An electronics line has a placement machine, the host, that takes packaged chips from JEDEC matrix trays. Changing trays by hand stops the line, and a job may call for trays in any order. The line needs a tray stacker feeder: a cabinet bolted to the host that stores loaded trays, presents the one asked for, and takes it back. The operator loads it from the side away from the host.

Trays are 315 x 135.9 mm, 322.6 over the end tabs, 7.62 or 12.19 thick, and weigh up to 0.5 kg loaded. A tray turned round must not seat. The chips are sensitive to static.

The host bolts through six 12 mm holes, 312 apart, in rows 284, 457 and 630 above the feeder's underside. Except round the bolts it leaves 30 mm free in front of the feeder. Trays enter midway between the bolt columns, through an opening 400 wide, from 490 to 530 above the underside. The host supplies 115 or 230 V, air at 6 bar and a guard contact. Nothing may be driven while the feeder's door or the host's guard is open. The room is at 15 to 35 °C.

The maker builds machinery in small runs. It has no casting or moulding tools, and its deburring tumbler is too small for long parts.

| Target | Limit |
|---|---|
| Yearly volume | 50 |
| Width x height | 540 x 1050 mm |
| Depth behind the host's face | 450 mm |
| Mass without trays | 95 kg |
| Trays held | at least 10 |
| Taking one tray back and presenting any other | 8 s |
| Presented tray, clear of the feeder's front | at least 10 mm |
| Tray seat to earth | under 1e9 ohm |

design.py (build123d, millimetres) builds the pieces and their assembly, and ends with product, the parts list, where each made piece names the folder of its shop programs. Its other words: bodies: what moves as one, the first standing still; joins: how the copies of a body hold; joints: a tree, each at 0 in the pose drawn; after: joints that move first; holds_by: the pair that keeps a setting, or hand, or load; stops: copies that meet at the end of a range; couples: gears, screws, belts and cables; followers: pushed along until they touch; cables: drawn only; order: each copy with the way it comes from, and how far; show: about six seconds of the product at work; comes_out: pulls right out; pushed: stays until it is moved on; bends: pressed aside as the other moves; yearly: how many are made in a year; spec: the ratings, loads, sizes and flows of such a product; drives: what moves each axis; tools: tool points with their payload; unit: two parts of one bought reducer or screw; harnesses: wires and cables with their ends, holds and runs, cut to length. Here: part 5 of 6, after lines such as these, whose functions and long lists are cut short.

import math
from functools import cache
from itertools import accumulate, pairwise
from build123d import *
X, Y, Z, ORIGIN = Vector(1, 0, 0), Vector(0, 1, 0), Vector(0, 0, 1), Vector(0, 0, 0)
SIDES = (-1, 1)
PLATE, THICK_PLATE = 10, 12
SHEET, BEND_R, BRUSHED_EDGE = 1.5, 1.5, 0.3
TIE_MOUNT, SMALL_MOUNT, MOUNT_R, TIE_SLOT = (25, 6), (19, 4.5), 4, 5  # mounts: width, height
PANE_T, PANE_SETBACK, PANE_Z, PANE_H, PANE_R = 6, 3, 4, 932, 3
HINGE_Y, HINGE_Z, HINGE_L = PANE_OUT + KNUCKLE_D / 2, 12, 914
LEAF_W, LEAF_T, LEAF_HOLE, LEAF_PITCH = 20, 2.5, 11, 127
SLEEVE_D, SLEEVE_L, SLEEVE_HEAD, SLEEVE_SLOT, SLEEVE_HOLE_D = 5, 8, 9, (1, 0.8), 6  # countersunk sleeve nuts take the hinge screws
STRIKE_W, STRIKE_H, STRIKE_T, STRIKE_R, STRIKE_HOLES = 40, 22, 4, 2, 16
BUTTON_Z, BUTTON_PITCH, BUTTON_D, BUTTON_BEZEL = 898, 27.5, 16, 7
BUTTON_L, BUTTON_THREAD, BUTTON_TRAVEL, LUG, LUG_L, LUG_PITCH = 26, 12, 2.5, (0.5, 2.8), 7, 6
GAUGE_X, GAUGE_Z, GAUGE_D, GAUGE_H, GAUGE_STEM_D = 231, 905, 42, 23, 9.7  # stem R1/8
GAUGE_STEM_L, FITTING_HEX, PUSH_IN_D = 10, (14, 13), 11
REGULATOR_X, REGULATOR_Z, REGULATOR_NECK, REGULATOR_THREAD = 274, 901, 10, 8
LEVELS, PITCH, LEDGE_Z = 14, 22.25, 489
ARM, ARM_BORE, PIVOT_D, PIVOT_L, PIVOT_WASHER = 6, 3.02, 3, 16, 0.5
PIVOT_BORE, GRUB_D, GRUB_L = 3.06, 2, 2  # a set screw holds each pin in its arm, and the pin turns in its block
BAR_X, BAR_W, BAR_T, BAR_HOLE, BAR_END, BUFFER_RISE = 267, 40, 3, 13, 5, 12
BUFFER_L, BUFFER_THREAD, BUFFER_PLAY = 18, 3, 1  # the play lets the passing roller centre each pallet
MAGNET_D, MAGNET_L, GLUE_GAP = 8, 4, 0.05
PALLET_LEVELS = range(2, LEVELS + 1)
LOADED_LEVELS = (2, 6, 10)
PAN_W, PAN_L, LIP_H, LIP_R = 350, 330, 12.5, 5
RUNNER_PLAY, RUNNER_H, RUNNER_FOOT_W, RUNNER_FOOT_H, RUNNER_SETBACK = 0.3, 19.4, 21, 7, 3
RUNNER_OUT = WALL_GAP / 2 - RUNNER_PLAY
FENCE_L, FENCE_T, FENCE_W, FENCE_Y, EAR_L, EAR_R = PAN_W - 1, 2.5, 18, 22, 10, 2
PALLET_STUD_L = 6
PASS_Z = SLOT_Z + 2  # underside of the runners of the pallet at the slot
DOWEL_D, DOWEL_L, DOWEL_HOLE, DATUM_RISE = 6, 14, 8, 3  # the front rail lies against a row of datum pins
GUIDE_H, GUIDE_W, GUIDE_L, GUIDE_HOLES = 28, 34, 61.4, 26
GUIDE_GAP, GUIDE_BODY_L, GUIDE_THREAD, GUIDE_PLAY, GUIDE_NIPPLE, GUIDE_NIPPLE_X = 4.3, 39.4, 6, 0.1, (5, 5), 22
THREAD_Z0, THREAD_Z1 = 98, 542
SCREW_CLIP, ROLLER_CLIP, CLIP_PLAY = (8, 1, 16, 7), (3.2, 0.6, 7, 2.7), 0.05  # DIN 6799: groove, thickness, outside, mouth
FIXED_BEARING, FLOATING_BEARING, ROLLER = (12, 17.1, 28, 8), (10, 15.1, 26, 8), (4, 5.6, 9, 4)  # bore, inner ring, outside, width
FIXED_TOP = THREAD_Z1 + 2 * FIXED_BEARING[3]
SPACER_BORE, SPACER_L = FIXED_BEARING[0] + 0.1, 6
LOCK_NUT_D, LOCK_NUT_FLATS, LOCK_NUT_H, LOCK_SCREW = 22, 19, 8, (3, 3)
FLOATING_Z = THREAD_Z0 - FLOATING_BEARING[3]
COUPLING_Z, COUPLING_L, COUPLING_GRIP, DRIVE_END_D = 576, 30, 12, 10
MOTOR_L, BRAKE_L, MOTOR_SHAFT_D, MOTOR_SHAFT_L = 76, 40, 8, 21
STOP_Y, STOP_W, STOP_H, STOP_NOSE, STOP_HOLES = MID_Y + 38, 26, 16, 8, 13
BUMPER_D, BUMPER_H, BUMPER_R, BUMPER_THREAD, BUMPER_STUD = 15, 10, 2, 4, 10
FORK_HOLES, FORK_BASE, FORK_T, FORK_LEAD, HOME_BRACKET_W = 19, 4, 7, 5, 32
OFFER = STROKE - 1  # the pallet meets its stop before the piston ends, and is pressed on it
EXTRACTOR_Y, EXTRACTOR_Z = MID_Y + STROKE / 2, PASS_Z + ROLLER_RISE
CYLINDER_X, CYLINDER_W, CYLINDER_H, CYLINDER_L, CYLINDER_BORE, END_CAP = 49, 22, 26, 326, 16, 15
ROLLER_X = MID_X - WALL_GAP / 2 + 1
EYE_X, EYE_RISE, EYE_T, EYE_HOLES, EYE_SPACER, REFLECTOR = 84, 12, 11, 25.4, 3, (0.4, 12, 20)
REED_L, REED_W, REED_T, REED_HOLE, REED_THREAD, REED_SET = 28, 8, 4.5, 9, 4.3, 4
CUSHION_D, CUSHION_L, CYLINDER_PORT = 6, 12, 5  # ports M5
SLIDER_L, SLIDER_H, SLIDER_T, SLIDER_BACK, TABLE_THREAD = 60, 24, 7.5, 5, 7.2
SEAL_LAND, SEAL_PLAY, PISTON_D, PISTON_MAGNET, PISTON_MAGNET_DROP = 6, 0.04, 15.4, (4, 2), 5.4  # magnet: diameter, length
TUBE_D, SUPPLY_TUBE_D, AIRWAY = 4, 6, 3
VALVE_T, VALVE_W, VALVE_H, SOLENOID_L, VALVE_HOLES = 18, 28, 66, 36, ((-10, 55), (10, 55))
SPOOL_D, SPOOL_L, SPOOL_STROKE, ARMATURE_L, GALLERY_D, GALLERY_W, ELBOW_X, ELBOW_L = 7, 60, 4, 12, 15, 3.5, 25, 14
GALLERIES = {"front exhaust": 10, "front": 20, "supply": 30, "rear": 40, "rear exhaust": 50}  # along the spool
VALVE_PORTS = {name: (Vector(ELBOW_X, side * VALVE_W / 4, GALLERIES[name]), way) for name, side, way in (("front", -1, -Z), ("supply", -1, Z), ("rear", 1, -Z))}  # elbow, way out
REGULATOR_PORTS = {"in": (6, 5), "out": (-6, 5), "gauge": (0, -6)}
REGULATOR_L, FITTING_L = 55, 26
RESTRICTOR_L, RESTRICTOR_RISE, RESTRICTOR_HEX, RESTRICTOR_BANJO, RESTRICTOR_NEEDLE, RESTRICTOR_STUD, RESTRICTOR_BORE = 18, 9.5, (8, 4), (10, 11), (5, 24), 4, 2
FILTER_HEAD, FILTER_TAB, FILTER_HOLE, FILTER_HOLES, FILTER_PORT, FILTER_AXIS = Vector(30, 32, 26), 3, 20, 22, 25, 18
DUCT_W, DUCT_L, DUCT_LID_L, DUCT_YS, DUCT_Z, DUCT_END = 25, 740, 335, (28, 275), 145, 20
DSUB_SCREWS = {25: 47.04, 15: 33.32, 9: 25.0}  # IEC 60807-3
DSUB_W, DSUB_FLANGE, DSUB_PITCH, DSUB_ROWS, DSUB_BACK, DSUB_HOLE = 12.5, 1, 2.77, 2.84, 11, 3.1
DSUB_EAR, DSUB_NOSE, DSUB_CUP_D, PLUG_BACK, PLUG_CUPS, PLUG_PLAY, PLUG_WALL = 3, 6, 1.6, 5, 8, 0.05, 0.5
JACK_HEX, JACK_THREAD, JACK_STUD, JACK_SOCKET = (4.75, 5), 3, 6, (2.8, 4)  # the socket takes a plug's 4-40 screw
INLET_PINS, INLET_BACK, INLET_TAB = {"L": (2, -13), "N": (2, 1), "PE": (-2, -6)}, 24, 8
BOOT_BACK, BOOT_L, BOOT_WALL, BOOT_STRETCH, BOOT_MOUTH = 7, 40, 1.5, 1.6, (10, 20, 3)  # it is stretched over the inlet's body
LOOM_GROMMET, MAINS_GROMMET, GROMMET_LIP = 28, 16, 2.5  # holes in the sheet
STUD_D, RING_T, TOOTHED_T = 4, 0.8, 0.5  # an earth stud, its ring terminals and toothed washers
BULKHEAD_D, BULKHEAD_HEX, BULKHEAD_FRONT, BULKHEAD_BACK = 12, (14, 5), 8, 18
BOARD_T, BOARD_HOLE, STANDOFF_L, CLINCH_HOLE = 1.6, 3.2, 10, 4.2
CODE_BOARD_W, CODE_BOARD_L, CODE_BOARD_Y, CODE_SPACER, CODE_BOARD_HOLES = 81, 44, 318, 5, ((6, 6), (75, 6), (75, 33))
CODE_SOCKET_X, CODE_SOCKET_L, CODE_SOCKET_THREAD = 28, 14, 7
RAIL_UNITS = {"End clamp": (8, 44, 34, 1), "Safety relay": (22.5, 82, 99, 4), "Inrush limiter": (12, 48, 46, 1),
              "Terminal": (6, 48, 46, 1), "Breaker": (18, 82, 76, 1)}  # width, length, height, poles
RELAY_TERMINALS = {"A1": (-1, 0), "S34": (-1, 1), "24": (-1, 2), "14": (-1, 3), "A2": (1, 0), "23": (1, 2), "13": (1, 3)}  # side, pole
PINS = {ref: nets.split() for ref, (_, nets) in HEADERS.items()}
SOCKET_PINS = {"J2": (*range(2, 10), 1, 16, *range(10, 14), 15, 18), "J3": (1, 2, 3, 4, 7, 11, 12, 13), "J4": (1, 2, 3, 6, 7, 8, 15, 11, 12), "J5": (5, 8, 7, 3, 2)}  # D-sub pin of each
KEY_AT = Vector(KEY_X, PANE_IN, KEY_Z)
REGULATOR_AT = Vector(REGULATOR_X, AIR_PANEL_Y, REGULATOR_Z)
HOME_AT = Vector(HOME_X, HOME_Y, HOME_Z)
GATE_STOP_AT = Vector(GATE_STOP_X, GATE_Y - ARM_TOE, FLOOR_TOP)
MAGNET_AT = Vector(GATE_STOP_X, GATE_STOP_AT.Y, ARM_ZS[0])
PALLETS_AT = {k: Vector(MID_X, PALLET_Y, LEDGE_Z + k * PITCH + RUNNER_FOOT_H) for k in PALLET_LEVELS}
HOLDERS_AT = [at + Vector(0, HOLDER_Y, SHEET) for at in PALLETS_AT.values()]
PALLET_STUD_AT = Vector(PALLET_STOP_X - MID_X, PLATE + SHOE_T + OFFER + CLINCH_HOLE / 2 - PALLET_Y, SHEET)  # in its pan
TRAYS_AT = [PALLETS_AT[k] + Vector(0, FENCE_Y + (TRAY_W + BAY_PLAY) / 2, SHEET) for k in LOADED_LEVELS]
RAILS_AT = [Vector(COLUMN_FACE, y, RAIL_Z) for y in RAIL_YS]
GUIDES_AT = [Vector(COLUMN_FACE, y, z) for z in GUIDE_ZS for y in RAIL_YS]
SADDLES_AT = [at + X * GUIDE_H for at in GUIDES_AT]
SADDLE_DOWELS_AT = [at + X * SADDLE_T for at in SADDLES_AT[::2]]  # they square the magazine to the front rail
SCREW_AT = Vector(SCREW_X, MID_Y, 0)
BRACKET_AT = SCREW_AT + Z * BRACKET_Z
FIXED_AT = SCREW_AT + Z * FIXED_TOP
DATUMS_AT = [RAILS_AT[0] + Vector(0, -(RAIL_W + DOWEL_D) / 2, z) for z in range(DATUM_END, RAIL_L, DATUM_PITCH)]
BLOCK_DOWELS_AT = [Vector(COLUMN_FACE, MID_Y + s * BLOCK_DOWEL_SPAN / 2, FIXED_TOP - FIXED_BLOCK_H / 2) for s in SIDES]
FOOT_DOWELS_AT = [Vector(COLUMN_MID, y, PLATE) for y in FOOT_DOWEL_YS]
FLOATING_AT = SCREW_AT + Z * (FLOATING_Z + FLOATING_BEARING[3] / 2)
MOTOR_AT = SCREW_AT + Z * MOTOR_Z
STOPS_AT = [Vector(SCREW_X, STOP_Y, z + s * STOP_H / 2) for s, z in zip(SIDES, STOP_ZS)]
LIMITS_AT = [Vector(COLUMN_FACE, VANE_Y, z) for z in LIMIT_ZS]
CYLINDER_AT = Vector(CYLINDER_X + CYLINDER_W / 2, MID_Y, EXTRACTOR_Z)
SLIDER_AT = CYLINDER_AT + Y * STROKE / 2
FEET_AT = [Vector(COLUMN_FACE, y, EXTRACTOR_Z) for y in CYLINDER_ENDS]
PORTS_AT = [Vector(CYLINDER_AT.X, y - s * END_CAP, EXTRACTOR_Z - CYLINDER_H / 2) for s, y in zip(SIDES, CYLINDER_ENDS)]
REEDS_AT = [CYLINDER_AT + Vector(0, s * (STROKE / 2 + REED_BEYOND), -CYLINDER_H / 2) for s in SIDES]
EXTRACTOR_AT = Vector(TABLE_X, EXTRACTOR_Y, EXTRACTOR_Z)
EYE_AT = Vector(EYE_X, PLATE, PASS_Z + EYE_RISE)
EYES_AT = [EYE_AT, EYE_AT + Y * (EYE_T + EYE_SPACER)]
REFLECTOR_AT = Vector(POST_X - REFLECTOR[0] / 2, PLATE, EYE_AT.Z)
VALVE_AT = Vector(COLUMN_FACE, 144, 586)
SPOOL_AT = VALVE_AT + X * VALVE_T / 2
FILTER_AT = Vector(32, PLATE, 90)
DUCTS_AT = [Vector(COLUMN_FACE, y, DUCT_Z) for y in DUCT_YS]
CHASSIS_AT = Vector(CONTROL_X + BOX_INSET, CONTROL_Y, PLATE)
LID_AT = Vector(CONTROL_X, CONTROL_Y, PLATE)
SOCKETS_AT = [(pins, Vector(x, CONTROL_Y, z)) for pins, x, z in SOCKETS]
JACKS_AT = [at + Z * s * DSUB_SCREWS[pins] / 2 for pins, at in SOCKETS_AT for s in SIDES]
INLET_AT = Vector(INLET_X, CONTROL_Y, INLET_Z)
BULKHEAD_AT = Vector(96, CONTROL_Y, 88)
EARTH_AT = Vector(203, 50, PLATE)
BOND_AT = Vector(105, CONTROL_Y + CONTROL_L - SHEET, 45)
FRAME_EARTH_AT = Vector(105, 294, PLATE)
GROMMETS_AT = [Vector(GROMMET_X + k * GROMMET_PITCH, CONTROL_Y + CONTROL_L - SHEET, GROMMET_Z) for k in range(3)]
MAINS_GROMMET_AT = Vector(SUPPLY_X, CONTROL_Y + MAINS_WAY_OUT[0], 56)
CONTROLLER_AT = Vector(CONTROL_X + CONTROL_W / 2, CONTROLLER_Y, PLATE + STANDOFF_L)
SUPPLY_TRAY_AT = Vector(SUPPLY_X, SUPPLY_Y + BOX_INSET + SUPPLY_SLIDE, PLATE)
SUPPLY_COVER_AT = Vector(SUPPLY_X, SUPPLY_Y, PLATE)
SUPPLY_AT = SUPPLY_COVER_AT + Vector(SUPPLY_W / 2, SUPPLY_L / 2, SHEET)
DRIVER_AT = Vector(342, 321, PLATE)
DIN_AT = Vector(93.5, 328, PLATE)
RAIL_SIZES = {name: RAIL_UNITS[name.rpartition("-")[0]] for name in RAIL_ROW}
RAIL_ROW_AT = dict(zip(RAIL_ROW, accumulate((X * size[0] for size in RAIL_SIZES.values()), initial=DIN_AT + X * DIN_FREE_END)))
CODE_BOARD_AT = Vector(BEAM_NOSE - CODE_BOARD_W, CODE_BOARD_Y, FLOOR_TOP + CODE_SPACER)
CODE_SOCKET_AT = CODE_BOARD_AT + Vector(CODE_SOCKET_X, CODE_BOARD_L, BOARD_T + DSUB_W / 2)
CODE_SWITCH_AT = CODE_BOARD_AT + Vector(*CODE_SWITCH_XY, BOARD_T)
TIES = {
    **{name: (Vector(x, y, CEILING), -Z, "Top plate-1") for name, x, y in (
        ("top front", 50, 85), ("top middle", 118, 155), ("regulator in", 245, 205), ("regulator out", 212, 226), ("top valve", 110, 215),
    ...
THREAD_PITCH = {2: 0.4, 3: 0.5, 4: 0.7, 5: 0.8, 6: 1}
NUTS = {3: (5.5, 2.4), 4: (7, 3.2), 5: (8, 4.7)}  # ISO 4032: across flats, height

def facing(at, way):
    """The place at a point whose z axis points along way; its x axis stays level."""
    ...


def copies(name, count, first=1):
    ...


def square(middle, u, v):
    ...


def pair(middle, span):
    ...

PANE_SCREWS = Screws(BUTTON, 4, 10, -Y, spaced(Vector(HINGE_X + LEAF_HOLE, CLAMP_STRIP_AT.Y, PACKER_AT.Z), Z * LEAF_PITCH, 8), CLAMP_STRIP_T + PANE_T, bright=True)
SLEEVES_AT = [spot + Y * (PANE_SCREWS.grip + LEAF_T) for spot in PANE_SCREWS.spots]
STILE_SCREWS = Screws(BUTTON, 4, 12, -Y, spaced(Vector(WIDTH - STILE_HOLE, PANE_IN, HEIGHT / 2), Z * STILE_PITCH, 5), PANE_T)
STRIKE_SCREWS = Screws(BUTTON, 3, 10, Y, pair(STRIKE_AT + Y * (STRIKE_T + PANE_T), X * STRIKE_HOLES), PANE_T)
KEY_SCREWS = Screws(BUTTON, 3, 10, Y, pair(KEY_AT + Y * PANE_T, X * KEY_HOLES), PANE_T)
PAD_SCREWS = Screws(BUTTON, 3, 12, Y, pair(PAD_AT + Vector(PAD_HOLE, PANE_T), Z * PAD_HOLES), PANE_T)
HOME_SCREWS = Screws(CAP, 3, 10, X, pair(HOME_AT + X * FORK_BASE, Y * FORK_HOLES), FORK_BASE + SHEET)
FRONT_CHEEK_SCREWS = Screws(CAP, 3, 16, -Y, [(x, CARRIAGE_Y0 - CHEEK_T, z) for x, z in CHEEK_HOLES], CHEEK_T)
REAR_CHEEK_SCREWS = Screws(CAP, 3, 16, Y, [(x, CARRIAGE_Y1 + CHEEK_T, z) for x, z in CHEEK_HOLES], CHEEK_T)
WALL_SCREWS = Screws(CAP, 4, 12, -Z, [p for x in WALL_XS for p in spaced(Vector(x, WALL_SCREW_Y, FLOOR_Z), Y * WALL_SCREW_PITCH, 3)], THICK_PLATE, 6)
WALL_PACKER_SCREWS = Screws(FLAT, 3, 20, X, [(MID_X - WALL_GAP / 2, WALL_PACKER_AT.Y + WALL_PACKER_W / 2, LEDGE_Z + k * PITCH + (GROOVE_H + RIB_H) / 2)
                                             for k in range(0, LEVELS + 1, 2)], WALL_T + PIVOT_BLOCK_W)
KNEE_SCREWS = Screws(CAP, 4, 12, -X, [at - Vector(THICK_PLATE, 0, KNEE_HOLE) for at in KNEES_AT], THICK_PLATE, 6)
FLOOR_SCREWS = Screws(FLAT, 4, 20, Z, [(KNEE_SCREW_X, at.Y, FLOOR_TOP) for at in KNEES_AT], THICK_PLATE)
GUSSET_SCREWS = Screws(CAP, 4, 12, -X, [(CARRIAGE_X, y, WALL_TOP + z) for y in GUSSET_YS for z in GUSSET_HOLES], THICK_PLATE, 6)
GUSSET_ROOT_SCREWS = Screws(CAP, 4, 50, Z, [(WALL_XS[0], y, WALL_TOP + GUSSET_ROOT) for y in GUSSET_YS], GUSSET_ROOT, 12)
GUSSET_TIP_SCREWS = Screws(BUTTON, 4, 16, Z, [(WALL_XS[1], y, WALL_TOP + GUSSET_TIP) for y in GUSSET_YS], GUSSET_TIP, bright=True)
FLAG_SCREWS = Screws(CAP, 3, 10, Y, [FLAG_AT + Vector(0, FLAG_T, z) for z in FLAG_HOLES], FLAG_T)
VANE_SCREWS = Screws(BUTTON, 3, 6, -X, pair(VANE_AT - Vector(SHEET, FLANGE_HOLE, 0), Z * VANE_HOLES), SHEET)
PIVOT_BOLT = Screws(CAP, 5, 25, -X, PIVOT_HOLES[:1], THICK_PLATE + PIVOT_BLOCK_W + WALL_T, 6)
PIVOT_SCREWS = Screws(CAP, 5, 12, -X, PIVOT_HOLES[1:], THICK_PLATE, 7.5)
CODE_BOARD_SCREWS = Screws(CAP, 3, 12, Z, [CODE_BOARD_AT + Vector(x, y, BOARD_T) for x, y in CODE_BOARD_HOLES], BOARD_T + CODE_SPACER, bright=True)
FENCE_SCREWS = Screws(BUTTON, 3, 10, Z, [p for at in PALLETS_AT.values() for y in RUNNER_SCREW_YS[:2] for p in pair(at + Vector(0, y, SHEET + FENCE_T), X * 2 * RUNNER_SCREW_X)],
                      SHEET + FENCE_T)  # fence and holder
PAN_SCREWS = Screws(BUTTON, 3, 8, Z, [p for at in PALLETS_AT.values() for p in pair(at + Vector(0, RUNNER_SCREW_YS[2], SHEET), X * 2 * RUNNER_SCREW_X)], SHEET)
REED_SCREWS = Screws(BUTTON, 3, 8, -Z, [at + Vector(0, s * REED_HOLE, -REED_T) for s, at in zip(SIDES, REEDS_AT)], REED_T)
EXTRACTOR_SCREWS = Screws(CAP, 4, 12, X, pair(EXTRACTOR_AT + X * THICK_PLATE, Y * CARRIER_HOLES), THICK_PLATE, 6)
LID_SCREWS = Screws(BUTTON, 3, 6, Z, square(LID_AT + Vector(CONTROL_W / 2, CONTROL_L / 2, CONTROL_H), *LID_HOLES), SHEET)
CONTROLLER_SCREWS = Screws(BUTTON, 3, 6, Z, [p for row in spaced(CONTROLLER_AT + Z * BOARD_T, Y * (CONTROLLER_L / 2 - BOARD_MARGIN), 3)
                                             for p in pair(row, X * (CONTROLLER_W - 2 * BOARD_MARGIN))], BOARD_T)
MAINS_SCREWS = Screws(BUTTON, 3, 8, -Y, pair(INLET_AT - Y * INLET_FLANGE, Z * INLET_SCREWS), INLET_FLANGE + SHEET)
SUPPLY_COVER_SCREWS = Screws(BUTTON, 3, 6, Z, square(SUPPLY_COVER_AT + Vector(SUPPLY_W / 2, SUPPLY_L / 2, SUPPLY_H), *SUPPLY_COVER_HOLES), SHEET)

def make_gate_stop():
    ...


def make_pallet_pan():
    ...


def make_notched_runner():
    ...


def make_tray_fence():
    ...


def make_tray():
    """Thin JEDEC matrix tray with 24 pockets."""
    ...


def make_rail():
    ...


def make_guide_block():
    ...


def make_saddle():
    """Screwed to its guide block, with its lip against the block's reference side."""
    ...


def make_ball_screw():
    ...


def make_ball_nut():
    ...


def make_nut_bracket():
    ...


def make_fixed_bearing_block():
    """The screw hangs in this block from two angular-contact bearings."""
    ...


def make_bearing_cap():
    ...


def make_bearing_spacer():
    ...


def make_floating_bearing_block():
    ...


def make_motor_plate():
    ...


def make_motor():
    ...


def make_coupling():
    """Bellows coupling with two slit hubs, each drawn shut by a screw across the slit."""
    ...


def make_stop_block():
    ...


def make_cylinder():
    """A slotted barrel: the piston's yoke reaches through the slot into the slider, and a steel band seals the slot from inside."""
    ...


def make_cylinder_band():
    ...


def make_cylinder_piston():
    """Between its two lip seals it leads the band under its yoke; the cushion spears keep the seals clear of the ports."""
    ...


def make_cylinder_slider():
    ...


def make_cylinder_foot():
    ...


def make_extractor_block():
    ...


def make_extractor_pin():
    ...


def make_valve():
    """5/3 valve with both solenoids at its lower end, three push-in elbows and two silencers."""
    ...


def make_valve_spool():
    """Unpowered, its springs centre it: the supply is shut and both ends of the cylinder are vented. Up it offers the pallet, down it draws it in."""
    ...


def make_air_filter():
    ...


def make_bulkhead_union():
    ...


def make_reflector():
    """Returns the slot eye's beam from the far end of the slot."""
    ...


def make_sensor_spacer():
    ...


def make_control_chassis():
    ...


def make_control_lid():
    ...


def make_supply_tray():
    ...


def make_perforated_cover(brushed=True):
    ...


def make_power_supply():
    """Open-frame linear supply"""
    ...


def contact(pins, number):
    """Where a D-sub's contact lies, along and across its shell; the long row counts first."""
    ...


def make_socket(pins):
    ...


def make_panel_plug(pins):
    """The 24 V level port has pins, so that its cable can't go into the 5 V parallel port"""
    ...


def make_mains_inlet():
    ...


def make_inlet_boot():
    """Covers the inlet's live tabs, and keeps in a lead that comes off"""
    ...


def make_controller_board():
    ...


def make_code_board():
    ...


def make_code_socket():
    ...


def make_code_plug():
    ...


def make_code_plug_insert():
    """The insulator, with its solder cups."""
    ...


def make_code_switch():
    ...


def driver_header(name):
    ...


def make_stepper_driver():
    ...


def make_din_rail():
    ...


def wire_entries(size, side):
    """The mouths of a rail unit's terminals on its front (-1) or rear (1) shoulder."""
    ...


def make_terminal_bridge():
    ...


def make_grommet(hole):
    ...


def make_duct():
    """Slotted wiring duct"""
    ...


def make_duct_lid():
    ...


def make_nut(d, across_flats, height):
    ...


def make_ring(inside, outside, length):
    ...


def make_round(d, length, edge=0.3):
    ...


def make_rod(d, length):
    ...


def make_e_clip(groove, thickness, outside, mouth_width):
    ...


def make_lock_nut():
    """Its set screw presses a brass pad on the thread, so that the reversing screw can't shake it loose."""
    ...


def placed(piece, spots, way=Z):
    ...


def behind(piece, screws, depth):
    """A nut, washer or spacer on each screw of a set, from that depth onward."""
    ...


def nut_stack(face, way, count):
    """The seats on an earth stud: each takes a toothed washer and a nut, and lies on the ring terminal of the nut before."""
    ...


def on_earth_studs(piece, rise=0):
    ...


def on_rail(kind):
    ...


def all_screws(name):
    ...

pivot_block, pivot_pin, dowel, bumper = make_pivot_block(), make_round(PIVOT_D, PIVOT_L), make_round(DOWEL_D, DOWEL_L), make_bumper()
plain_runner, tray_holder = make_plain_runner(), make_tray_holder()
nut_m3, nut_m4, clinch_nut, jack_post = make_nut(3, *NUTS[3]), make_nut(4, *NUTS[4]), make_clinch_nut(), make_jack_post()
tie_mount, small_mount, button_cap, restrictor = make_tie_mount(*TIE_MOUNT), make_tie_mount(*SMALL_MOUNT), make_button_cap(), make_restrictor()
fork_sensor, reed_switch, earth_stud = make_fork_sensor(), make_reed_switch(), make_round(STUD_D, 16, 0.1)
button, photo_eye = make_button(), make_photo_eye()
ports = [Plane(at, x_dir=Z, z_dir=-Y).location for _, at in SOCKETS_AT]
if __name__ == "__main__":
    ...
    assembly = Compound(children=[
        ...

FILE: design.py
        Location(GATE_STOP_AT) * make_gate_stop(),  # Gate stop-1
        facing(MAGNET_AT, -Y) * make_round(MAGNET_D, MAGNET_L, 0.2),  # Gate magnet-1
        Location(CODE_BOARD_AT) * make_code_board(),  # Code board-1
        *behind(make_ring(3.2, 7, CODE_SPACER), CODE_BOARD_SCREWS, BOARD_T),  # Board spacer
        facing(CODE_SOCKET_AT, Y) * make_code_socket(),  # Code socket-1
        facing(CODE_SOCKET_AT, Y) * make_code_plug(),  # Code plug-1
        facing(CODE_SOCKET_AT, Y) * make_code_plug_insert(),  # Code plug insert-1
        Location(CODE_SWITCH_AT) * make_code_switch(),  # Code switch-1

        *placed(make_pallet_pan(), PALLETS_AT.values()),  # Pallet pan
        *placed(make_ring(3, CLINCH_HOLE, PALLET_STUD_L), [at + PALLET_STUD_AT for at in PALLETS_AT.values()], -Z),  # Pallet stud
        *placed(make_notched_runner(), [at + Vector(-RUNNER_OUT, PAN_L / 2, -RUNNER_FOOT_H) for at in PALLETS_AT.values()]),  # Notched runner
        *[Location(at + Vector(RUNNER_OUT, PAN_L / 2, -RUNNER_FOOT_H), (0, 0, 180)) * plain_runner for at in PALLETS_AT.values()],  # Plain runner
        *placed(make_tray_fence(), [at + Vector(0, FENCE_Y - FENCE_W / 2, SHEET) for at in PALLETS_AT.values()]),  # Tray fence
        *[Location(at, (0, 0, 180)) * tray_holder for at in HOLDERS_AT],  # Tray holder
        *placed(make_tray(), TRAYS_AT),  # JEDEC tray

        *placed(make_rail(), RAILS_AT),  # Guide rail
        *placed(dowel, [at + X * DATUM_RISE for at in DATUMS_AT] + [at + X * DOWEL_L / 2 for at in BLOCK_DOWELS_AT], -X),  # Dowel pin
        *placed(dowel, [at - Z * DOWEL_L / 2 for at in FOOT_DOWELS_AT]),  # Dowel pin
        *placed(dowel, [at - X * DOWEL_L / 2 for at in SADDLE_DOWELS_AT], X),  # Dowel pin
        *placed(make_guide_block(), GUIDES_AT),  # Guide block
        *placed(make_saddle(), SADDLES_AT),  # Saddle
        Location(SCREW_AT + Z * THREAD_Z0) * make_ball_screw(),  # Ball screw-1
        Location(BRACKET_AT) * make_ball_nut(),  # Ball nut-1
        Location(BRACKET_AT) * make_nut_bracket(),  # Nut bracket-1
        Location(FIXED_AT) * make_fixed_bearing_block(),  # Fixed bearing block-1
        *placed(make_ring(*FIXED_BEARING[:2], FIXED_BEARING[3]), [FIXED_AT - Z * k * FIXED_BEARING[3] for k in (2, 1)]),  # Fixed bearing inner
        *placed(make_ring(*FIXED_BEARING[1:]), [FIXED_AT - Z * k * FIXED_BEARING[3] for k in (2, 1)]),  # Fixed bearing outer
        Location(FIXED_AT) * make_bearing_cap(),  # Bearing cap-1
        Location(FIXED_AT) * make_bearing_spacer(),  # Bearing spacer-1
        Location(FIXED_AT + Z * SPACER_L) * make_lock_nut(),  # Lock nut-1
        Location(FLOATING_AT) * make_floating_bearing_block(),  # Floating bearing block-1
        Location(SCREW_AT + Z * FLOATING_Z) * make_ring(*FLOATING_BEARING[:2], FLOATING_BEARING[3]),  # Floating bearing inner-1
        Location(SCREW_AT + Z * FLOATING_Z) * make_ring(*FLOATING_BEARING[1:]),  # Floating bearing outer-1
        facing(SCREW_AT + Z * FLOATING_Z, -Z) * make_e_clip(*SCREW_CLIP),  # Retaining clip-1
        Location(SCREW_AT + Z * COUPLING_Z) * make_coupling(),  # Coupling-1
        Location(MOTOR_AT) * make_motor_plate(),  # Motor plate-1
        Location(MOTOR_AT) * make_motor(),  # Lift motor case-1
        Location(MOTOR_AT - Z * MOTOR_SHAFT_L) * make_round(MOTOR_SHAFT_D, MOTOR_SHAFT_L + MOTOR_L),  # Lift motor shaft-1
        *placed(make_stop_block(), STOPS_AT),  # Stop block
        *[facing(at - Z * s * STOP_H / 2, Z * -s) * bumper for s, at in zip(SIDES, STOPS_AT)],  # Bumper
        *placed(fork_sensor, LIMITS_AT),  # Fork sensor
        Location(HOME_AT, (180, 0, 0)) * fork_sensor,  # Fork sensor

        *placed(make_cylinder_foot(), FEET_AT),  # Cylinder foot
        Location(CYLINDER_AT) * make_cylinder(),  # Cylinder barrel-1
        Location(SLIDER_AT) * make_cylinder_band(),  # Cylinder band-1
        Location(SLIDER_AT) * make_cylinder_piston(),  # Cylinder piston-1
        facing(SLIDER_AT - Z * PISTON_MAGNET_DROP, -Z) * make_round(*PISTON_MAGNET, 0.1),  # Piston magnet-1
        Location(SLIDER_AT) * make_cylinder_slider(),  # Cylinder slider-1
        Location(EXTRACTOR_AT) * make_extractor_block(),  # Extractor block-1
        facing(EXTRACTOR_AT, X) * make_extractor_pin(),  # Extractor pin-1
        facing((ROLLER_X, EXTRACTOR_Y, EXTRACTOR_Z), X) * make_ring(ROLLER[0], *ROLLER[2:]),  # Extractor roller-1
        facing((ROLLER_X + ROLLER[3], EXTRACTOR_Y, EXTRACTOR_Z), X) * make_e_clip(*ROLLER_CLIP),  # Roller clip-1
        *[Plane(at, x_dir=Y * -s, z_dir=-Z).location * restrictor for s, at in zip(SIDES, PORTS_AT)],  # Flow restrictor
        *[Location(at, (0, 0, 90 + 90 * s)) * reed_switch for s, at in zip(SIDES, REEDS_AT)],  # Reed switch
        Location(VALVE_AT) * make_valve(),  # Solenoid valve-1
        Location(SPOOL_AT) * make_valve_spool(),  # Valve spool-1
        Location(FILTER_AT) * make_air_filter(),  # Air filter-1
        facing(BULKHEAD_AT, -Y) * make_bulkhead_union(),  # Bulkhead union-1
        facing(BULKHEAD_AT + Y * SHEET, Y) * make_nut(BULKHEAD_D, 14, 4),  # Bulkhead nut-1
        Location(EYES_AT[0]) * photo_eye,  # Slot eye-1
        Location(REFLECTOR_AT) * make_reflector(),  # Reflector-1
        Location(EYES_AT[1]) * photo_eye,  # Pallet eye-1
        Location(EYE_AT + Y * EYE_T) * make_sensor_spacer(),  # Sensor spacer-1

        Location(CHASSIS_AT) * make_control_chassis(),  # Control chassis-1
        Location(LID_AT) * make_control_lid(),  # Control lid-1
        Location(CONTROLLER_AT) * make_controller_board(),  # Controller board-1
        *placed(make_ring(3, CLINCH_HOLE, STANDOFF_L), [spot - Z * (BOARD_T + STANDOFF_L) for spot in CONTROLLER_SCREWS.spots]),  # Standoff
        ports[0] * make_socket(25),  # Socket 25-1
        ports[1] * make_panel_plug(25),  # Panel plug 25-1
        ports[2] * make_socket(15),  # Socket 15-1
        ports[3] * make_socket(9),  # Socket 9-1
        *placed(jack_post, [at - Y * DSUB_FLANGE for at in JACKS_AT], -Y),  # Jack post
        *placed(jack_post, pair(CODE_SOCKET_AT + Y * DSUB_FLANGE, X * DSUB_SCREWS[25]), Y),  # Jack post
        facing(INLET_AT, -Y) * make_mains_inlet(),  # Mains inlet-1
        facing(INLET_AT + Y * BOOT_BACK, -Y) * make_inlet_boot(),  # Inlet boot-1
        Location(EARTH_AT) * earth_stud,  # Earth stud-1
        facing(BOND_AT, Y) * earth_stud,  # Earth stud-2
        Location(FRAME_EARTH_AT + Z * 11) * make_rod(4, 20),  # Frame earth stud-1
        *placed(make_grommet(LOOM_GROMMET), GROMMETS_AT, Y),  # Loom grommet
        facing(MAINS_GROMMET_AT, X) * make_grommet(MAINS_GROMMET),  # Mains grommet-1
        Location(SUPPLY_TRAY_AT) * make_supply_tray(),  # Supply tray-1
        Location(SUPPLY_AT) * make_power_supply(),  # Power supply-1
        Location(SUPPLY_COVER_AT) * make_perforated_cover(),  # Perforated cover-1
        Location(DRIVER_AT) * make_stepper_driver(),  # Stepper driver-1
        Location(DIN_AT) * make_din_rail(),  # Terminal rail-1
        *on_rail("End clamp"),  # End clamp
        *on_rail("Safety relay"),  # Safety relay
        *on_rail("Inrush limiter"),  # Inrush limiter
        *on_rail("Terminal"),  # Terminal
        *on_rail("Breaker"),  # Breaker
        *placed(make_terminal_bridge(), [RAIL_ROW_AT[f"Terminal-{k}"] + Z * RAIL_UNITS["Terminal"][2] for k in (2, 4)]),  # Terminal bridge
        *placed(make_duct(), DUCTS_AT),  # Wiring duct
        *placed(make_duct_lid(), [at + Vector(DUCT_W, 0, z) for at in DUCTS_AT for z in (0, DUCT_L - DUCT_LID_L)]),  # Duct lid

        *behind(clinch_nut, LID_SCREWS, 2 * SHEET),  # Clinch nut
        *behind(clinch_nut, SUPPLY_COVER_SCREWS, 2 * SHEET),  # Clinch nut
        *placed(nut_m3, [at + Y * SHEET for at in JACKS_AT], Y),  # Nut M3
        *behind(nut_m3, MAINS_SCREWS, MAINS_SCREWS.grip),  # Nut M3
        *behind(nut_m3, HOME_SCREWS, HOME_SCREWS.grip),  # Nut M3
        *on_earth_studs(make_ring(4.3, 8, TOOTHED_T)),  # Toothed washer
        *on_earth_studs(nut_m4, TOOTHED_T),  # Nut M4
        *behind(make_ring(5.3, 10, 1), PIVOT_BOLT, PIVOT_BOLT.grip),  # Washer M5
        *behind(make_nut(5, *NUTS[5]), PIVOT_BOLT, PIVOT_BOLT.grip + 1),  # Nut M5
        *all_screws("Button screw M3x6"),  # Button screw M3x6
        *all_screws("Button screw M3x8"),  # Button screw M3x8
        *all_screws("Button screw M3x10"),  # Button screw M3x10
        *all_screws("Button screw M3x12"),  # Button screw M3x12
        *all_screws("Button screw M4x8"),  # Button screw M4x8
        *all_screws("Button screw M4x8 zinc"),  # Button screw M4x8 zinc
        *all_screws("Button screw M4x12"),  # Button screw M4x12
        *all_screws("Button screw M4x10 zinc"),  # Button screw M4x10 zinc
        *all_screws("Button screw M4x16 zinc"),  # Button screw M4x16 zinc
        *all_screws("Cap screw M3x6"),  # Cap screw M3x6
        *all_screws("Cap screw M3x10"),  # Cap screw M3x10
        *all_screws("Cap screw M3x12"),  # Cap screw M3x12
        *all_screws("Cap screw M3x12 zinc"),  # Cap screw M3x12 zinc
        *all_screws("Cap screw M3x16"),  # Cap screw M3x16
        *all_screws("Cap screw M3x25"),  # Cap screw M3x25
        *all_screws("Cap screw M3x30"),  # Cap screw M3x30
        *all_screws("Cap screw M3x30 zinc"),  # Cap screw M3x30 zinc
        *all_screws("Cap screw M4x12"),  # Cap screw M4x12
        *all_screws("Cap screw M4x16"),  # Cap screw M4x16
        *all_screws("Cap screw M4x30"),  # Cap screw M4x30
        *all_screws("Cap screw M4x50"),  # Cap screw M4x50
        *all_screws("Cap screw M4x60"),  # Cap screw M4x60
        *all_screws("Cap screw M5x12"),  # Cap screw M5x12
        *all_screws("Cap screw M5x16"),  # Cap screw M5x16
        *all_screws("Cap screw M5x20"),  # Cap screw M5x20
        *all_screws("Cap screw M5x25"),  # Cap screw M5x25
        *all_screws("Countersunk screw M3x20"),  # Countersunk screw M3x20
        *all_screws("Countersunk screw M4x20"),  # Countersunk screw M4x20
        *all_screws("Countersunk screw M6x20"),  # Countersunk screw M6x20
    ])


def made(name, material, finish):
    return {name: {"folder": name.lower().replace(" ", "_"), "material": material, "finish": finish}}


def bought(name, what, finish=None, grams=None, *threads, **more):
    words = {"bought": what, "finish": finish, "grams": grams, "threads": list(threads), **more}
    return {name: {word: value for word, value in words.items() if value}}


def thread(male, d, start, run, pitch=None):
    return {"male": male, "d": d, "pitch": pitch or THREAD_PITCH[d], "from": start, "to": start + run}


def put(names, way=None, travel=60):
    step = {"put": [names] if isinstance(names, str) else names}
    return step if way is None else {**step, "from": way, "travel": travel}


def fasten(*sets):
    return [put(screws.copies, screws.out, screws.length + screws.sunk + 2) for screws in sets]


def earth_nut(k, *path):
    return [{"put": [name], "path": list(path)} for name in (f"Toothed washer-{k}", f"Nut M4-{k}")]


def group(name, *steps):
    return {"group": name, "steps": list(steps)}


def lift_to(level):
    """The lift's travel that brings a level to the slot."""
    return PASS_Z - LEDGE_Z - level * PITCH


def offer(level, seconds):
    """One exchange: the lift brings a level to the slot; the extractor carries its pallet out and back."""
    moves = [{"move": {"lift": lift_to(level)}, "seconds": seconds}]
    for spool, to in ((SPOOL_STROKE, OFFER), (-SPOOL_STROKE, 0)):
        moves += [{"move": {"valve": spool}, "seconds": 0.1}, {"move": {"extractor": to, f"pallet {level}": to}, "seconds": 1}]
    return moves


def pallet_steps(level):
    n = PALLET_LEVELS.index(level)
    steps = [put(f"Pallet pan-{n + 1}"), put(f"Pallet stud-{n + 1}", Z, 20),
             put([f"Notched runner-{n + 1}", f"Plain runner-{n + 1}"], -Z, 30), put(PAN_SCREWS.copies[2 * n:2 * n + 2], Z, 20),
             put([f"Tray fence-{n + 1}", f"Tray holder-{n + 1}"], Z, 20), put(FENCE_SCREWS.copies[4 * n:4 * n + 4], Z, 20)]
    if level in LOADED_LEVELS:
        steps.append(put(f"JEDEC tray-{LOADED_LEVELS.index(level) + 1}", Z, 20))
    return steps


def tie(name, along, d):
    """A hold: a cable of diameter d tied to one of the mounts."""
    at, way, _ = TIES[name]
    return {"tie": TIE_COPIES[name], "at": at + way * (SMALL_MOUNT[1] + d / 2), "along": along}


def stick_ties(on):
    names = [name for name in TIES if TIES[name][2] == on]
    return put([TIE_COPIES[name] for name in names], TIES[names[0]][1], 20)


def wire_end(by, on, at, out, **more):
    return {"on": on, "by": by, "at": at, "out": out, **more}


def fitting(on, at, out):
    return wire_end("fitting", on, at, out)


def regulator_port(name):
    x, down = REGULATOR_PORTS[name]
    return fitting("Regulator-1", REGULATOR_AT + Vector(x, -REGULATOR_L, -down), -Y)


def valve_port(name):
    elbow, way = VALVE_PORTS[name]
    return fitting("Solenoid valve-1", VALVE_AT + elbow + way * ELBOW_L, way)


def silencer(port):
    return SPOOL_AT + Vector(0, VALVE_W - 2, GALLERIES[f"{port} exhaust"])


def air_line(name, after, start, end, way, d=TUBE_D, **holds):
    return {"name": name, "after": after, "ends": {"start": start, "end": end}, "holds": holds, "runs": [["start", *way, "end"]],
            "cables": [{"kind": HOSES[d], "d": d, "from": "start", "to": "end"}]}


def mouth(port):
    """A point just inside a fitting."""
    return port["at"] - port["out"] * 2


def airway(start, end, bar, **valve):
    return {"of": "air", "bar": bar, "in": start, "out": end, "bore": 1.5, **{state: {"valve": at} for state, at in valve.items()}}


def header(ref):
    return {"board": "Controller board-1", "ref": ref}


def rail_terminal(name, side, pole=0):
    return wire_end("ferrule", name, RAIL_ROW_AT[name] + wire_entries(RAIL_SIZES[name], side)[pole], Z)


def relay_terminal(mark):
    return rail_terminal("Safety relay-1", *RELAY_TERMINALS[mark])


def driver_plug(name, by):
    return wire_end(by, "Stepper driver-1", DRIVER_AT + driver_header(name), -X, row=Y)


def inlet_tab(name):
    x, z = INLET_PINS[name]
    return wire_end("spade 4.8", "Mains inlet-1", INLET_AT + Vector(x, INLET_BACK + INLET_TAB / 2, z), Y)


def earth_ring(stud, face, way, out, tier=1):
    return wire_end("ring M4", stud, nut_stack(face, way, tier + 1)[-1] - way * RING_T, out, row=way)


def fork_lead(number, at, way):
    return wire_end("lead", f"Fork sensor-{number}", at + X * FORK_LEAD + way * FORK_T / 2, way)


def breakout(at, along):
    return {"at": at, "along": along}


def dressed(*via, **more):
    return {"via": list(via), "dressed": True, **more}


def ducted(number, *via):
    return {"via": list(via), "in": f"Wiring duct-{number}"}


def link(name, after, net, wire, start, end, *way):
    """A harness of one wire."""
    return {"name": name, "after": after, "ends": {"start": start, "end": end}, "runs": [dressed("start", *way, "end")], "wires": [[net, "start.1", "end.1", *wire]]}


def unit_cable(unit, ref, signal, kind, d, amps):
    """The cable of a sensor, switch or coil: its feed is the header's pin before the signal, and a third core the pin after."""
    colours = {"2": ("brown", "blue"), "3": ("brown", "black", "blue")}[kind[0]]
    first = PINS[ref].index(signal) - 1
    return {"kind": kind, "d": d, "from": unit, "to": "board",
            "cores": [[PINS[ref][first + k], str(k + 1), str(first + k + 1), colour, amps] for k, colour in enumerate(colours)]}


def straight_cores(nets, amps, colours=None):
    return [[net, str(pin), str(pin), colour, amps] for pin, (net, colour) in enumerate(zip(nets, colours or CORE_COLOURS), 1)]


def port_loom(name, ref, socket):
    """Wires from a panel socket's solder cups to its header."""
    pins, at = SOCKETS_AT[list(SOCKET_PINS).index(ref)]
    back = at + Y * DSUB_BACK
    cups = {str(pin): back + Z * contact(pins, pin).X - X * contact(pins, pin).Y for pin in SOCKET_PINS[ref]}
    return {"name": name, "after": CONTROLLER_SCREWS.copies[0], "ends": {"socket": wire_end("solder", socket, back, Y, row=Z, pins=cups), "board": header(ref)},
            "runs": [{"via": ["socket", 75, "board"], "cover": "ties"}],
            "wires": [[net, f"socket.{cup}", f"board.{k + 1}", f"AWG26 {CORE_COLOURS[k % len(CORE_COLOURS)]}", 0.02] for k, (net, cup) in enumerate(zip(PINS[ref], cups))]}


def named_in(steps):
    return [name for step in steps for name in step["put"]]


ALUMINIUM, SHEET_ALUMINIUM, SHEET_STEEL, STRONG_STEEL, ACETAL = "aluminium 6061-T6", "aluminium 5052-H32", "steel DC01", "structural steel S355", "acetal (POM)"
CREAM, SMOKED, BRIGHT, BLACK, GREY = "#f4f2e9 paint", "#3a3824 smoked clear acrylic", "aluminium", "black plastic", "grey plastic"
BLACK_ANODISED = "black anodised aluminium"
HINGE = f"continuous hinge {2 * LEAF_W} x {LEAF_T} x {HINGE_L}, black steel, both leaves countersunk"
START_BUTTON = "push button 16 mm, 24 x 18 cap, 24 V 3 A, make contact (NO)"
STOP_BUTTON = "push button 16 mm, 24 x 18 cap, 24 V 3 A, positive-opening break contact (NC)"
GAUGE = "pressure gauge 40, 0 to 10 bar, R1/8 back stem"
REGULATOR = "miniature panel air regulator 0.5 to 7 bar, push-in ports"
SOLDER_PLUG = "D-sub 25 solder plug"
GUIDE = "linear guide size 15, rail 820 with two blocks"
BALL_SCREW = "ball screw 16 x 5 with flange nut, ends machined"
ANGULAR_BEARING = "angular-contact ball bearing 7001, 12 x 28 x 8, greased and sealed"
MOTOR = "stepper motor NEMA 23, 1.9 N m, 2.8 A, with spring-applied brake 24 V 6 W"
VALVE = "5/3 double solenoid valve 24 V 2.4 W, spring centred, exhaust centre, push-in ports and silencers"
CYLINDER = "mechanically jointed rodless air cylinder 16 bore x 200 stroke, cushioned, NBR seals, with sensor magnet"

HOSES = {TUBE_D: "black PU hose 4x2.5", SUPPLY_TUBE_D: "blue PU hose 6x4"}
CORE_COLOURS = ("white", "brown", "green", "yellow", "grey", "pink", "blue", "red")  # DIN 47100
EARTH_WIRE, PLUS_WIRE, MINUS_WIRE = "1 mm2 green-yellow", "1 mm2 red", "1 mm2 black"
FORK_CABLE, EYE_CABLE = ("3x0.14 black cable", 2.8, 0.02), ("3x0.14 black cable", 3.5, 0.03)
REED_CABLE, SWITCH_CABLE = ("2x0.14 black cable", 2.7, 0.01), ("2x0.14 black cable", 3.2, 0.07)
PUSH_BUTTONS = {"start button": ["Start cap-1", "Start push button-1"], "stop button": ["Stop cap-1", "Stop push button-1"]}
TIE_COPIES = dict(zip(TIES, copies("Small tie mount", len(TIES))))
CODE_CUPS = {str(pin): CODE_SOCKET_AT + Vector(contact(25, pin).X, PLUG_CUPS, -contact(25, pin).Y) for pin, _ in enumerate(PINS["J11"], 1)}
BULKHEAD_PORTS = [fitting("Bulkhead union-1", BULKHEAD_AT + Y * s * reach, Y * s) for s, reach in zip(SIDES, (BULKHEAD_FRONT, BULKHEAD_BACK))]
FILTER_PORTS = [fitting("Air filter-1", FILTER_AT + Y * FILTER_AXIS + way * FILTER_PORT, way) for way in (Y, Z)]
RESTRICTORS = [fitting(f"Flow restrictor-{k + 1}", PORTS_AT[k] - Vector(0, s * RESTRICTOR_L, RESTRICTOR_RISE), Y * -s) for k, s in enumerate(SIDES)]
CHAMBERS = [at + Z * (CYLINDER_H - (CYLINDER_BORE + CUSHION_D) / 2) / 2 for at in PORTS_AT]
MAGAZINE_STEPS = [
    put("Carriage plate-1"), put(copies("Dowel pin", 2, 9), -X, 20), put(copies("Floor knee", 3), X), *fasten(KNEE_SCREWS), put("Limit vane-1", -X), *fasten(VANE_SCREWS),
    put(copies("Pivot block", 2), X), *fasten(PIVOT_SCREWS),
    *[put(f"{name}-{k + 1}", Z * s, 20) for k, s in enumerate(SIDES) for name in ("Pivot pin", "Pivot washer", "Gate arm")], put(copies("Set screw", 2), Y, 10),
    put("Magazine floor-1", X), put("Cheek-1", -Y), put("Cheek-2", Y), *fasten(FRONT_CHEEK_SCREWS, REAR_CHEEK_SCREWS, FLOOR_SCREWS),
    put("Wall packer-1", X), put(["Slotted wall-1", "Grooved wall-1"], Z, 420), *fasten(WALL_PACKER_SCREWS, PIVOT_BOLT),
    put("Washer M5-1", X, 20), put("Nut M5-1", X, 20), *fasten(WALL_SCREWS),
    put(copies("Board spacer", 3), Z), put("Code board-1", Z), put(["Code socket-1", "Code switch-1"], Z), *fasten(CODE_BOARD_SCREWS),
    put(["Code plug-1", "Code plug insert-1"], Y, 20), put(copies("Jack post", 2, 9), Y, 20),
    put(copies("Gusset", 2), Z), *fasten(GUSSET_SCREWS, GUSSET_ROOT_SCREWS, GUSSET_TIP_SCREWS), put("Home flag-1", Y), *fasten(FLAG_SCREWS),
    stick_ties("Magazine floor-1")]
GATE_PIVOTS = [*copies("Gate arm", 2), *copies("Pivot pin", 2), *copies("Set screw", 2)]

DOOR_STEPS = [
    put("Door pane-1"), put("Door stile-1", Y), put(["Strike plate-1", "Interlock key-1", "Gate pad-1"], -Y), *fasten(STILE_SCREWS, STRIKE_SCREWS, KEY_SCREWS, PAD_SCREWS),
    put(["Hinge fixed leaf-1", "Hinge door leaf-1"], Y), put(copies("Sleeve nut", len(SLEEVES_AT)), Y, 20), put("Clamp strip-1", -Y), *fasten(PANE_SCREWS)]

product = {
    "name": "JEDEC tray stacker feeder",
    "yearly": 50,
    "pieces": {
        **made("Base plate", ALUMINIUM, BLACK_ANODISED),
        **made("Front plate", ALUMINIUM, "#adadb4 anodised aluminium"),
        **made("Top plate", ALUMINIUM, BLACK_ANODISED),
        **made("Column plate", ALUMINIUM, BRIGHT),
        **made("Front post", ALUMINIUM, BRIGHT),
        **made("Rear post", ALUMINIUM, BRIGHT),
        **made("Hinge post", ALUMINIUM, BRIGHT),
        **made("Side cover", SHEET_ALUMINIUM, CREAM),
        **made("Window", "acrylic", SMOKED),
        **made("Retainer strip", ALUMINIUM, BRIGHT),
        **made("Pallet stop", STRONG_STEEL, "zinc steel"),
        **made("Hinge packer", ALUMINIUM, BLACK_ANODISED),
        **made("Clamp strip", ALUMINIUM, BLACK_ANODISED),
        **made("Door pane", "acrylic", SMOKED),
        **made("Door stile", "aluminium 6063-T6", BLACK_ANODISED),
        **made("Gate pad", ACETAL, BLACK),
        **made("Door seal", "foam", "black rubber"),
        **made("Strike plate", "mild steel S235", "zinc steel"),
        **made("Button panel", STRONG_STEEL, "zinc steel"),
        **made("Air panel", SHEET_ALUMINIUM, BRIGHT),
        **made("Home bracket", SHEET_ALUMINIUM, BRIGHT),
        **made("Carriage plate", ALUMINIUM, BRIGHT),
        **made("Magazine floor", ALUMINIUM, BRIGHT),
        **made("Floor knee", ALUMINIUM, BRIGHT),
        **made("Cheek", ALUMINIUM, BRIGHT),
        **made("Slotted wall", ALUMINIUM, BRIGHT),
        **made("Grooved wall", ALUMINIUM, BRIGHT),
        **made("Wall packer", ALUMINIUM, BRIGHT),
        **made("Gusset", ALUMINIUM, BRIGHT),
        **made("Home flag", SHEET_ALUMINIUM, BRIGHT),
        **made("Limit vane", SHEET_ALUMINIUM, BRIGHT),
        **made("Pivot block", ALUMINIUM, BRIGHT),
        **made("Gate arm", STRONG_STEEL, "zinc steel"),
        **made("Gate bar", ALUMINIUM, BRIGHT),
        **made("Gate stop", ALUMINIUM, BRIGHT),
        **made("Pallet pan", SHEET_ALUMINIUM, BRIGHT),
        # Runners and shoes are of the carbon-filled conductive grade (POM-C ELS, under 1e6 ohm), which drains each pan into the nickel-plated walls
        # and the front plate; it is worked as plain acetal
        **made("Notched runner", ACETAL, BLACK),
        **made("Plain runner", ACETAL, BLACK),
        **made("Sill shoe", ACETAL, BLACK),
        **made("Tray fence", SHEET_ALUMINIUM, BRIGHT),
        **made("Tray holder", SHEET_ALUMINIUM, BRIGHT),
        **made("Saddle", ALUMINIUM, BRIGHT),
        **made("Nut bracket", ALUMINIUM, BRIGHT),
        **made("Fixed bearing block", ALUMINIUM, BRIGHT),
        **made("Bearing cap", ALUMINIUM, BRIGHT),
        **made("Bearing spacer", "stainless steel 303", "stainless steel"),
        **made("Floating bearing block", ALUMINIUM, BRIGHT),
        **made("Motor plate", ALUMINIUM, BRIGHT),
        **made("Stop block", ALUMINIUM, BRIGHT),
        **made("Cylinder foot", ALUMINIUM, BRIGHT),
        **made("Extractor block", ALUMINIUM, BRIGHT),
        **made("Extractor pin", "stainless steel 303", "stainless steel"),
        **made("Sensor spacer", SHEET_ALUMINIUM, BRIGHT),
        **made("Control chassis", SHEET_STEEL, "#dfe2da paint"),
        **made("Control lid", SHEET_STEEL, "zinc steel"),
        **made("Supply tray", SHEET_STEEL, "zinc steel"),
        **made("Perforated cover", SHEET_STEEL, "#9a9058 yellow zinc steel"),
        **made("Controller board", "FR4", "green plastic"),
        **made("Code board", "FR4", "green plastic"),

        **bought("Tie mount", "adhesive cable tie mount 25 x 25", "white plastic", 2, material="PA6"),
        **bought("Small tie mount", "adhesive cable tie mount 19 x 19", BLACK, 1, material="PA6"),
        **bought("Hinge fixed leaf", HINGE, "blackened steel", 620),
        **bought("Hinge door leaf", HINGE, "blackened steel", 480),
        **bought("Sleeve nut", f"countersunk sleeve nut M4, {SLEEVE_D} x {SLEEVE_L}", "blackened steel", 0.8, thread(False, PANE_SCREWS.d, ORIGIN, Z * -SLEEVE_L)),
        **bought("Magnetic catch", "double magnetic catch 40 N", BLACK, 60),
        **bought("Interlock switch", "keyed door interlock switch 24 V 3 A, positive-opening break contact", BLACK, 80),
        **bought("Interlock key", "straight key for an interlock switch", "stainless steel", 15,
                 *[thread(False, 3, spot - KEY_AT - Y * PANE_T, Y * -STRIKE_T) for spot in KEY_SCREWS.spots]),
        **bought("Start push button", START_BUTTON, BLACK, 9, thread(True, BUTTON_D, ORIGIN, Z * -BUTTON_THREAD, 1)),
        **bought("Stop push button", STOP_BUTTON, BLACK, 9, thread(True, BUTTON_D, ORIGIN, Z * -BUTTON_THREAD, 1)),
        **bought("Start cap", START_BUTTON, "#2f9c78 plastic", 1),
        **bought("Stop cap", STOP_BUTTON, "#d2452f plastic", 1),
        **bought("Button nut", "panel nut M16 x 1", BLACK, 1, thread(False, BUTTON_D, ORIGIN, Z * 4, 1)),
        **bought("Gauge case", GAUGE, "chrome", 55, thread(True, GAUGE_STEM_D, ORIGIN, Z * -GAUGE_STEM_L, 0.907)),
        **bought("Gauge dial", GAUGE, "white paint", 2),
        **bought("Gauge needle", GAUGE, "black paint", 0.1),
        **bought("Gauge glass", GAUGE, "clear", 3),
        **bought("Gauge fitting", "push-in fitting, Rc1/8 female to 4 mm tube", "brass", 16, thread(False, GAUGE_STEM_D, ORIGIN, Z * GAUGE_STEM_L, 0.907)),
        **bought("Regulator", REGULATOR, "stainless steel", 85, thread(True, REGULATOR_NECK, Z * -SHEET, Z * REGULATOR_THREAD, 0.75)),
        **bought("Regulator knob", REGULATOR, "stainless steel", 6),
        **bought("Regulator nut", "panel nut M10 x 0.75", "stainless steel", 1, thread(False, REGULATOR_NECK, ORIGIN, Z * 3, 0.75)),
        **bought("Pivot pin", f"ISO2338 {PIVOT_D}x{PIVOT_L}"),
        **bought("Set screw", f"ISO4026 M{GRUB_D}x{GRUB_L}", "blackened steel"),
        **bought("Pivot washer", "NYLON M3"),
        **bought("Gate buffer", f"steel hexagon spacer M3 x {BUFFER_L}, male, stud cut to {BAR_T}", "blackened steel", 3.8, thread(True, BUFFER_THREAD, ORIGIN, Z * -BAR_T)),
        **bought("Gate magnet", f"MAGNET {MAGNET_D}x{MAGNET_L}"),
        **bought("Board spacer", "brass spacer 7 x 3.2 x 5", "brass", 1.3),
        **bought("Code socket", "D-sub 25 right-angle board socket", BLACK, 12, *[thread(False, JACK_THREAD, at, Z * -CODE_SOCKET_THREAD) for at in pair(ORIGIN, X * DSUB_SCREWS[25])]),
        **bought("Code plug", SOLDER_PLUG, "brass", 6),
        **bought("Code plug insert", SOLDER_PLUG, BLACK, 5),
        **bought("Code switch", "piano DIP switch, 4 ways, 24 V 25 mA", "#8e2f2f plastic", 1),
        **bought("Pallet stud", f"STANDOFF M3x{PALLET_STUD_L}"),  # self-clinching; its head lies flush in the pan
        **bought("JEDEC tray", "JEDEC matrix tray 322.6 x 135.9 x 7.62", BLACK, 160, prop=True),
        **bought("Dowel pin", f"ISO2338 {DOWEL_D}x{DOWEL_L}"),
        **bought("Guide rail", GUIDE, "steel", 1190),
        **bought("Guide block", GUIDE, "steel", 180, *[thread(False, 4, at, X * -GUIDE_THREAD) for at in square(X * GUIDE_H, Y * GUIDE_HOLES, Z * GUIDE_HOLES)]),
        **bought("Ball screw", BALL_SCREW, "steel", 680, thread(True, FIXED_BEARING[0], Z * (FIXED_TOP + 3 - THREAD_Z0), Z * 12, 1)),
        **bought("Ball nut", BALL_SCREW, "steel", 190),
        **bought("Fixed bearing inner", ANGULAR_BEARING, "steel", 7),
        **bought("Fixed bearing outer", ANGULAR_BEARING, "steel", 15),
        **bought("Floating bearing inner", "BEARING 6000"),
        **bought("Floating bearing outer", "BEARING 6000"),
        **bought("Lock nut", "ball screw lock nut M12 x 1 with set screw and brass pad", "blackened steel", 15, thread(False, FIXED_BEARING[0], ORIGIN, Z * LOCK_NUT_H, 1)),
        **bought("Retaining clip", f"DIN6799 {SCREW_CLIP[0]}"),
        **bought("Coupling", "clamp coupling 25 x 30, bores 8 and 10, 4 N m", BRIGHT, 32),
        **bought("Lift motor case", MOTOR, "black paint", 1460),
        **bought("Lift motor shaft", MOTOR, "steel", 38),
        **bought("Bumper", "rubber bumper 15 x 10, M4 stud", "black rubber", 5, thread(True, BUMPER_THREAD, ORIGIN, Z * -BUMPER_STUD)),
        **bought("Fork sensor", "slotted photo sensor 24 V 15 mA, 5 mm gap", BLACK, 4),
        **bought("Cylinder barrel", CYLINDER, BRIGHT, 270, *[thread(False, CYLINDER_PORT, at - CYLINDER_AT, Z * (CYLINDER_H - CYLINDER_BORE) / 2) for at in PORTS_AT],
                 *[thread(False, 3, spot + Z * REED_SCREWS.grip - CYLINDER_AT, Z * REED_THREAD) for spot in REED_SCREWS.spots]),
        **bought("Cylinder band", CYLINDER, "stainless steel", 2.5, material="stainless spring steel 301", flexible=True),
        **bought("Cylinder piston", CYLINDER, BRIGHT, 38),
        **bought("Piston magnet", CYLINDER, "chrome", 0.2, material="magnet NdFeB"),
        **bought("Cylinder slider", CYLINDER, BRIGHT, 35, *[thread(False, 4, spot - X * THICK_PLATE - SLIDER_AT, X * -TABLE_THREAD) for spot in EXTRACTOR_SCREWS.spots]),
        **bought("Extractor roller", "BEARING 684"),
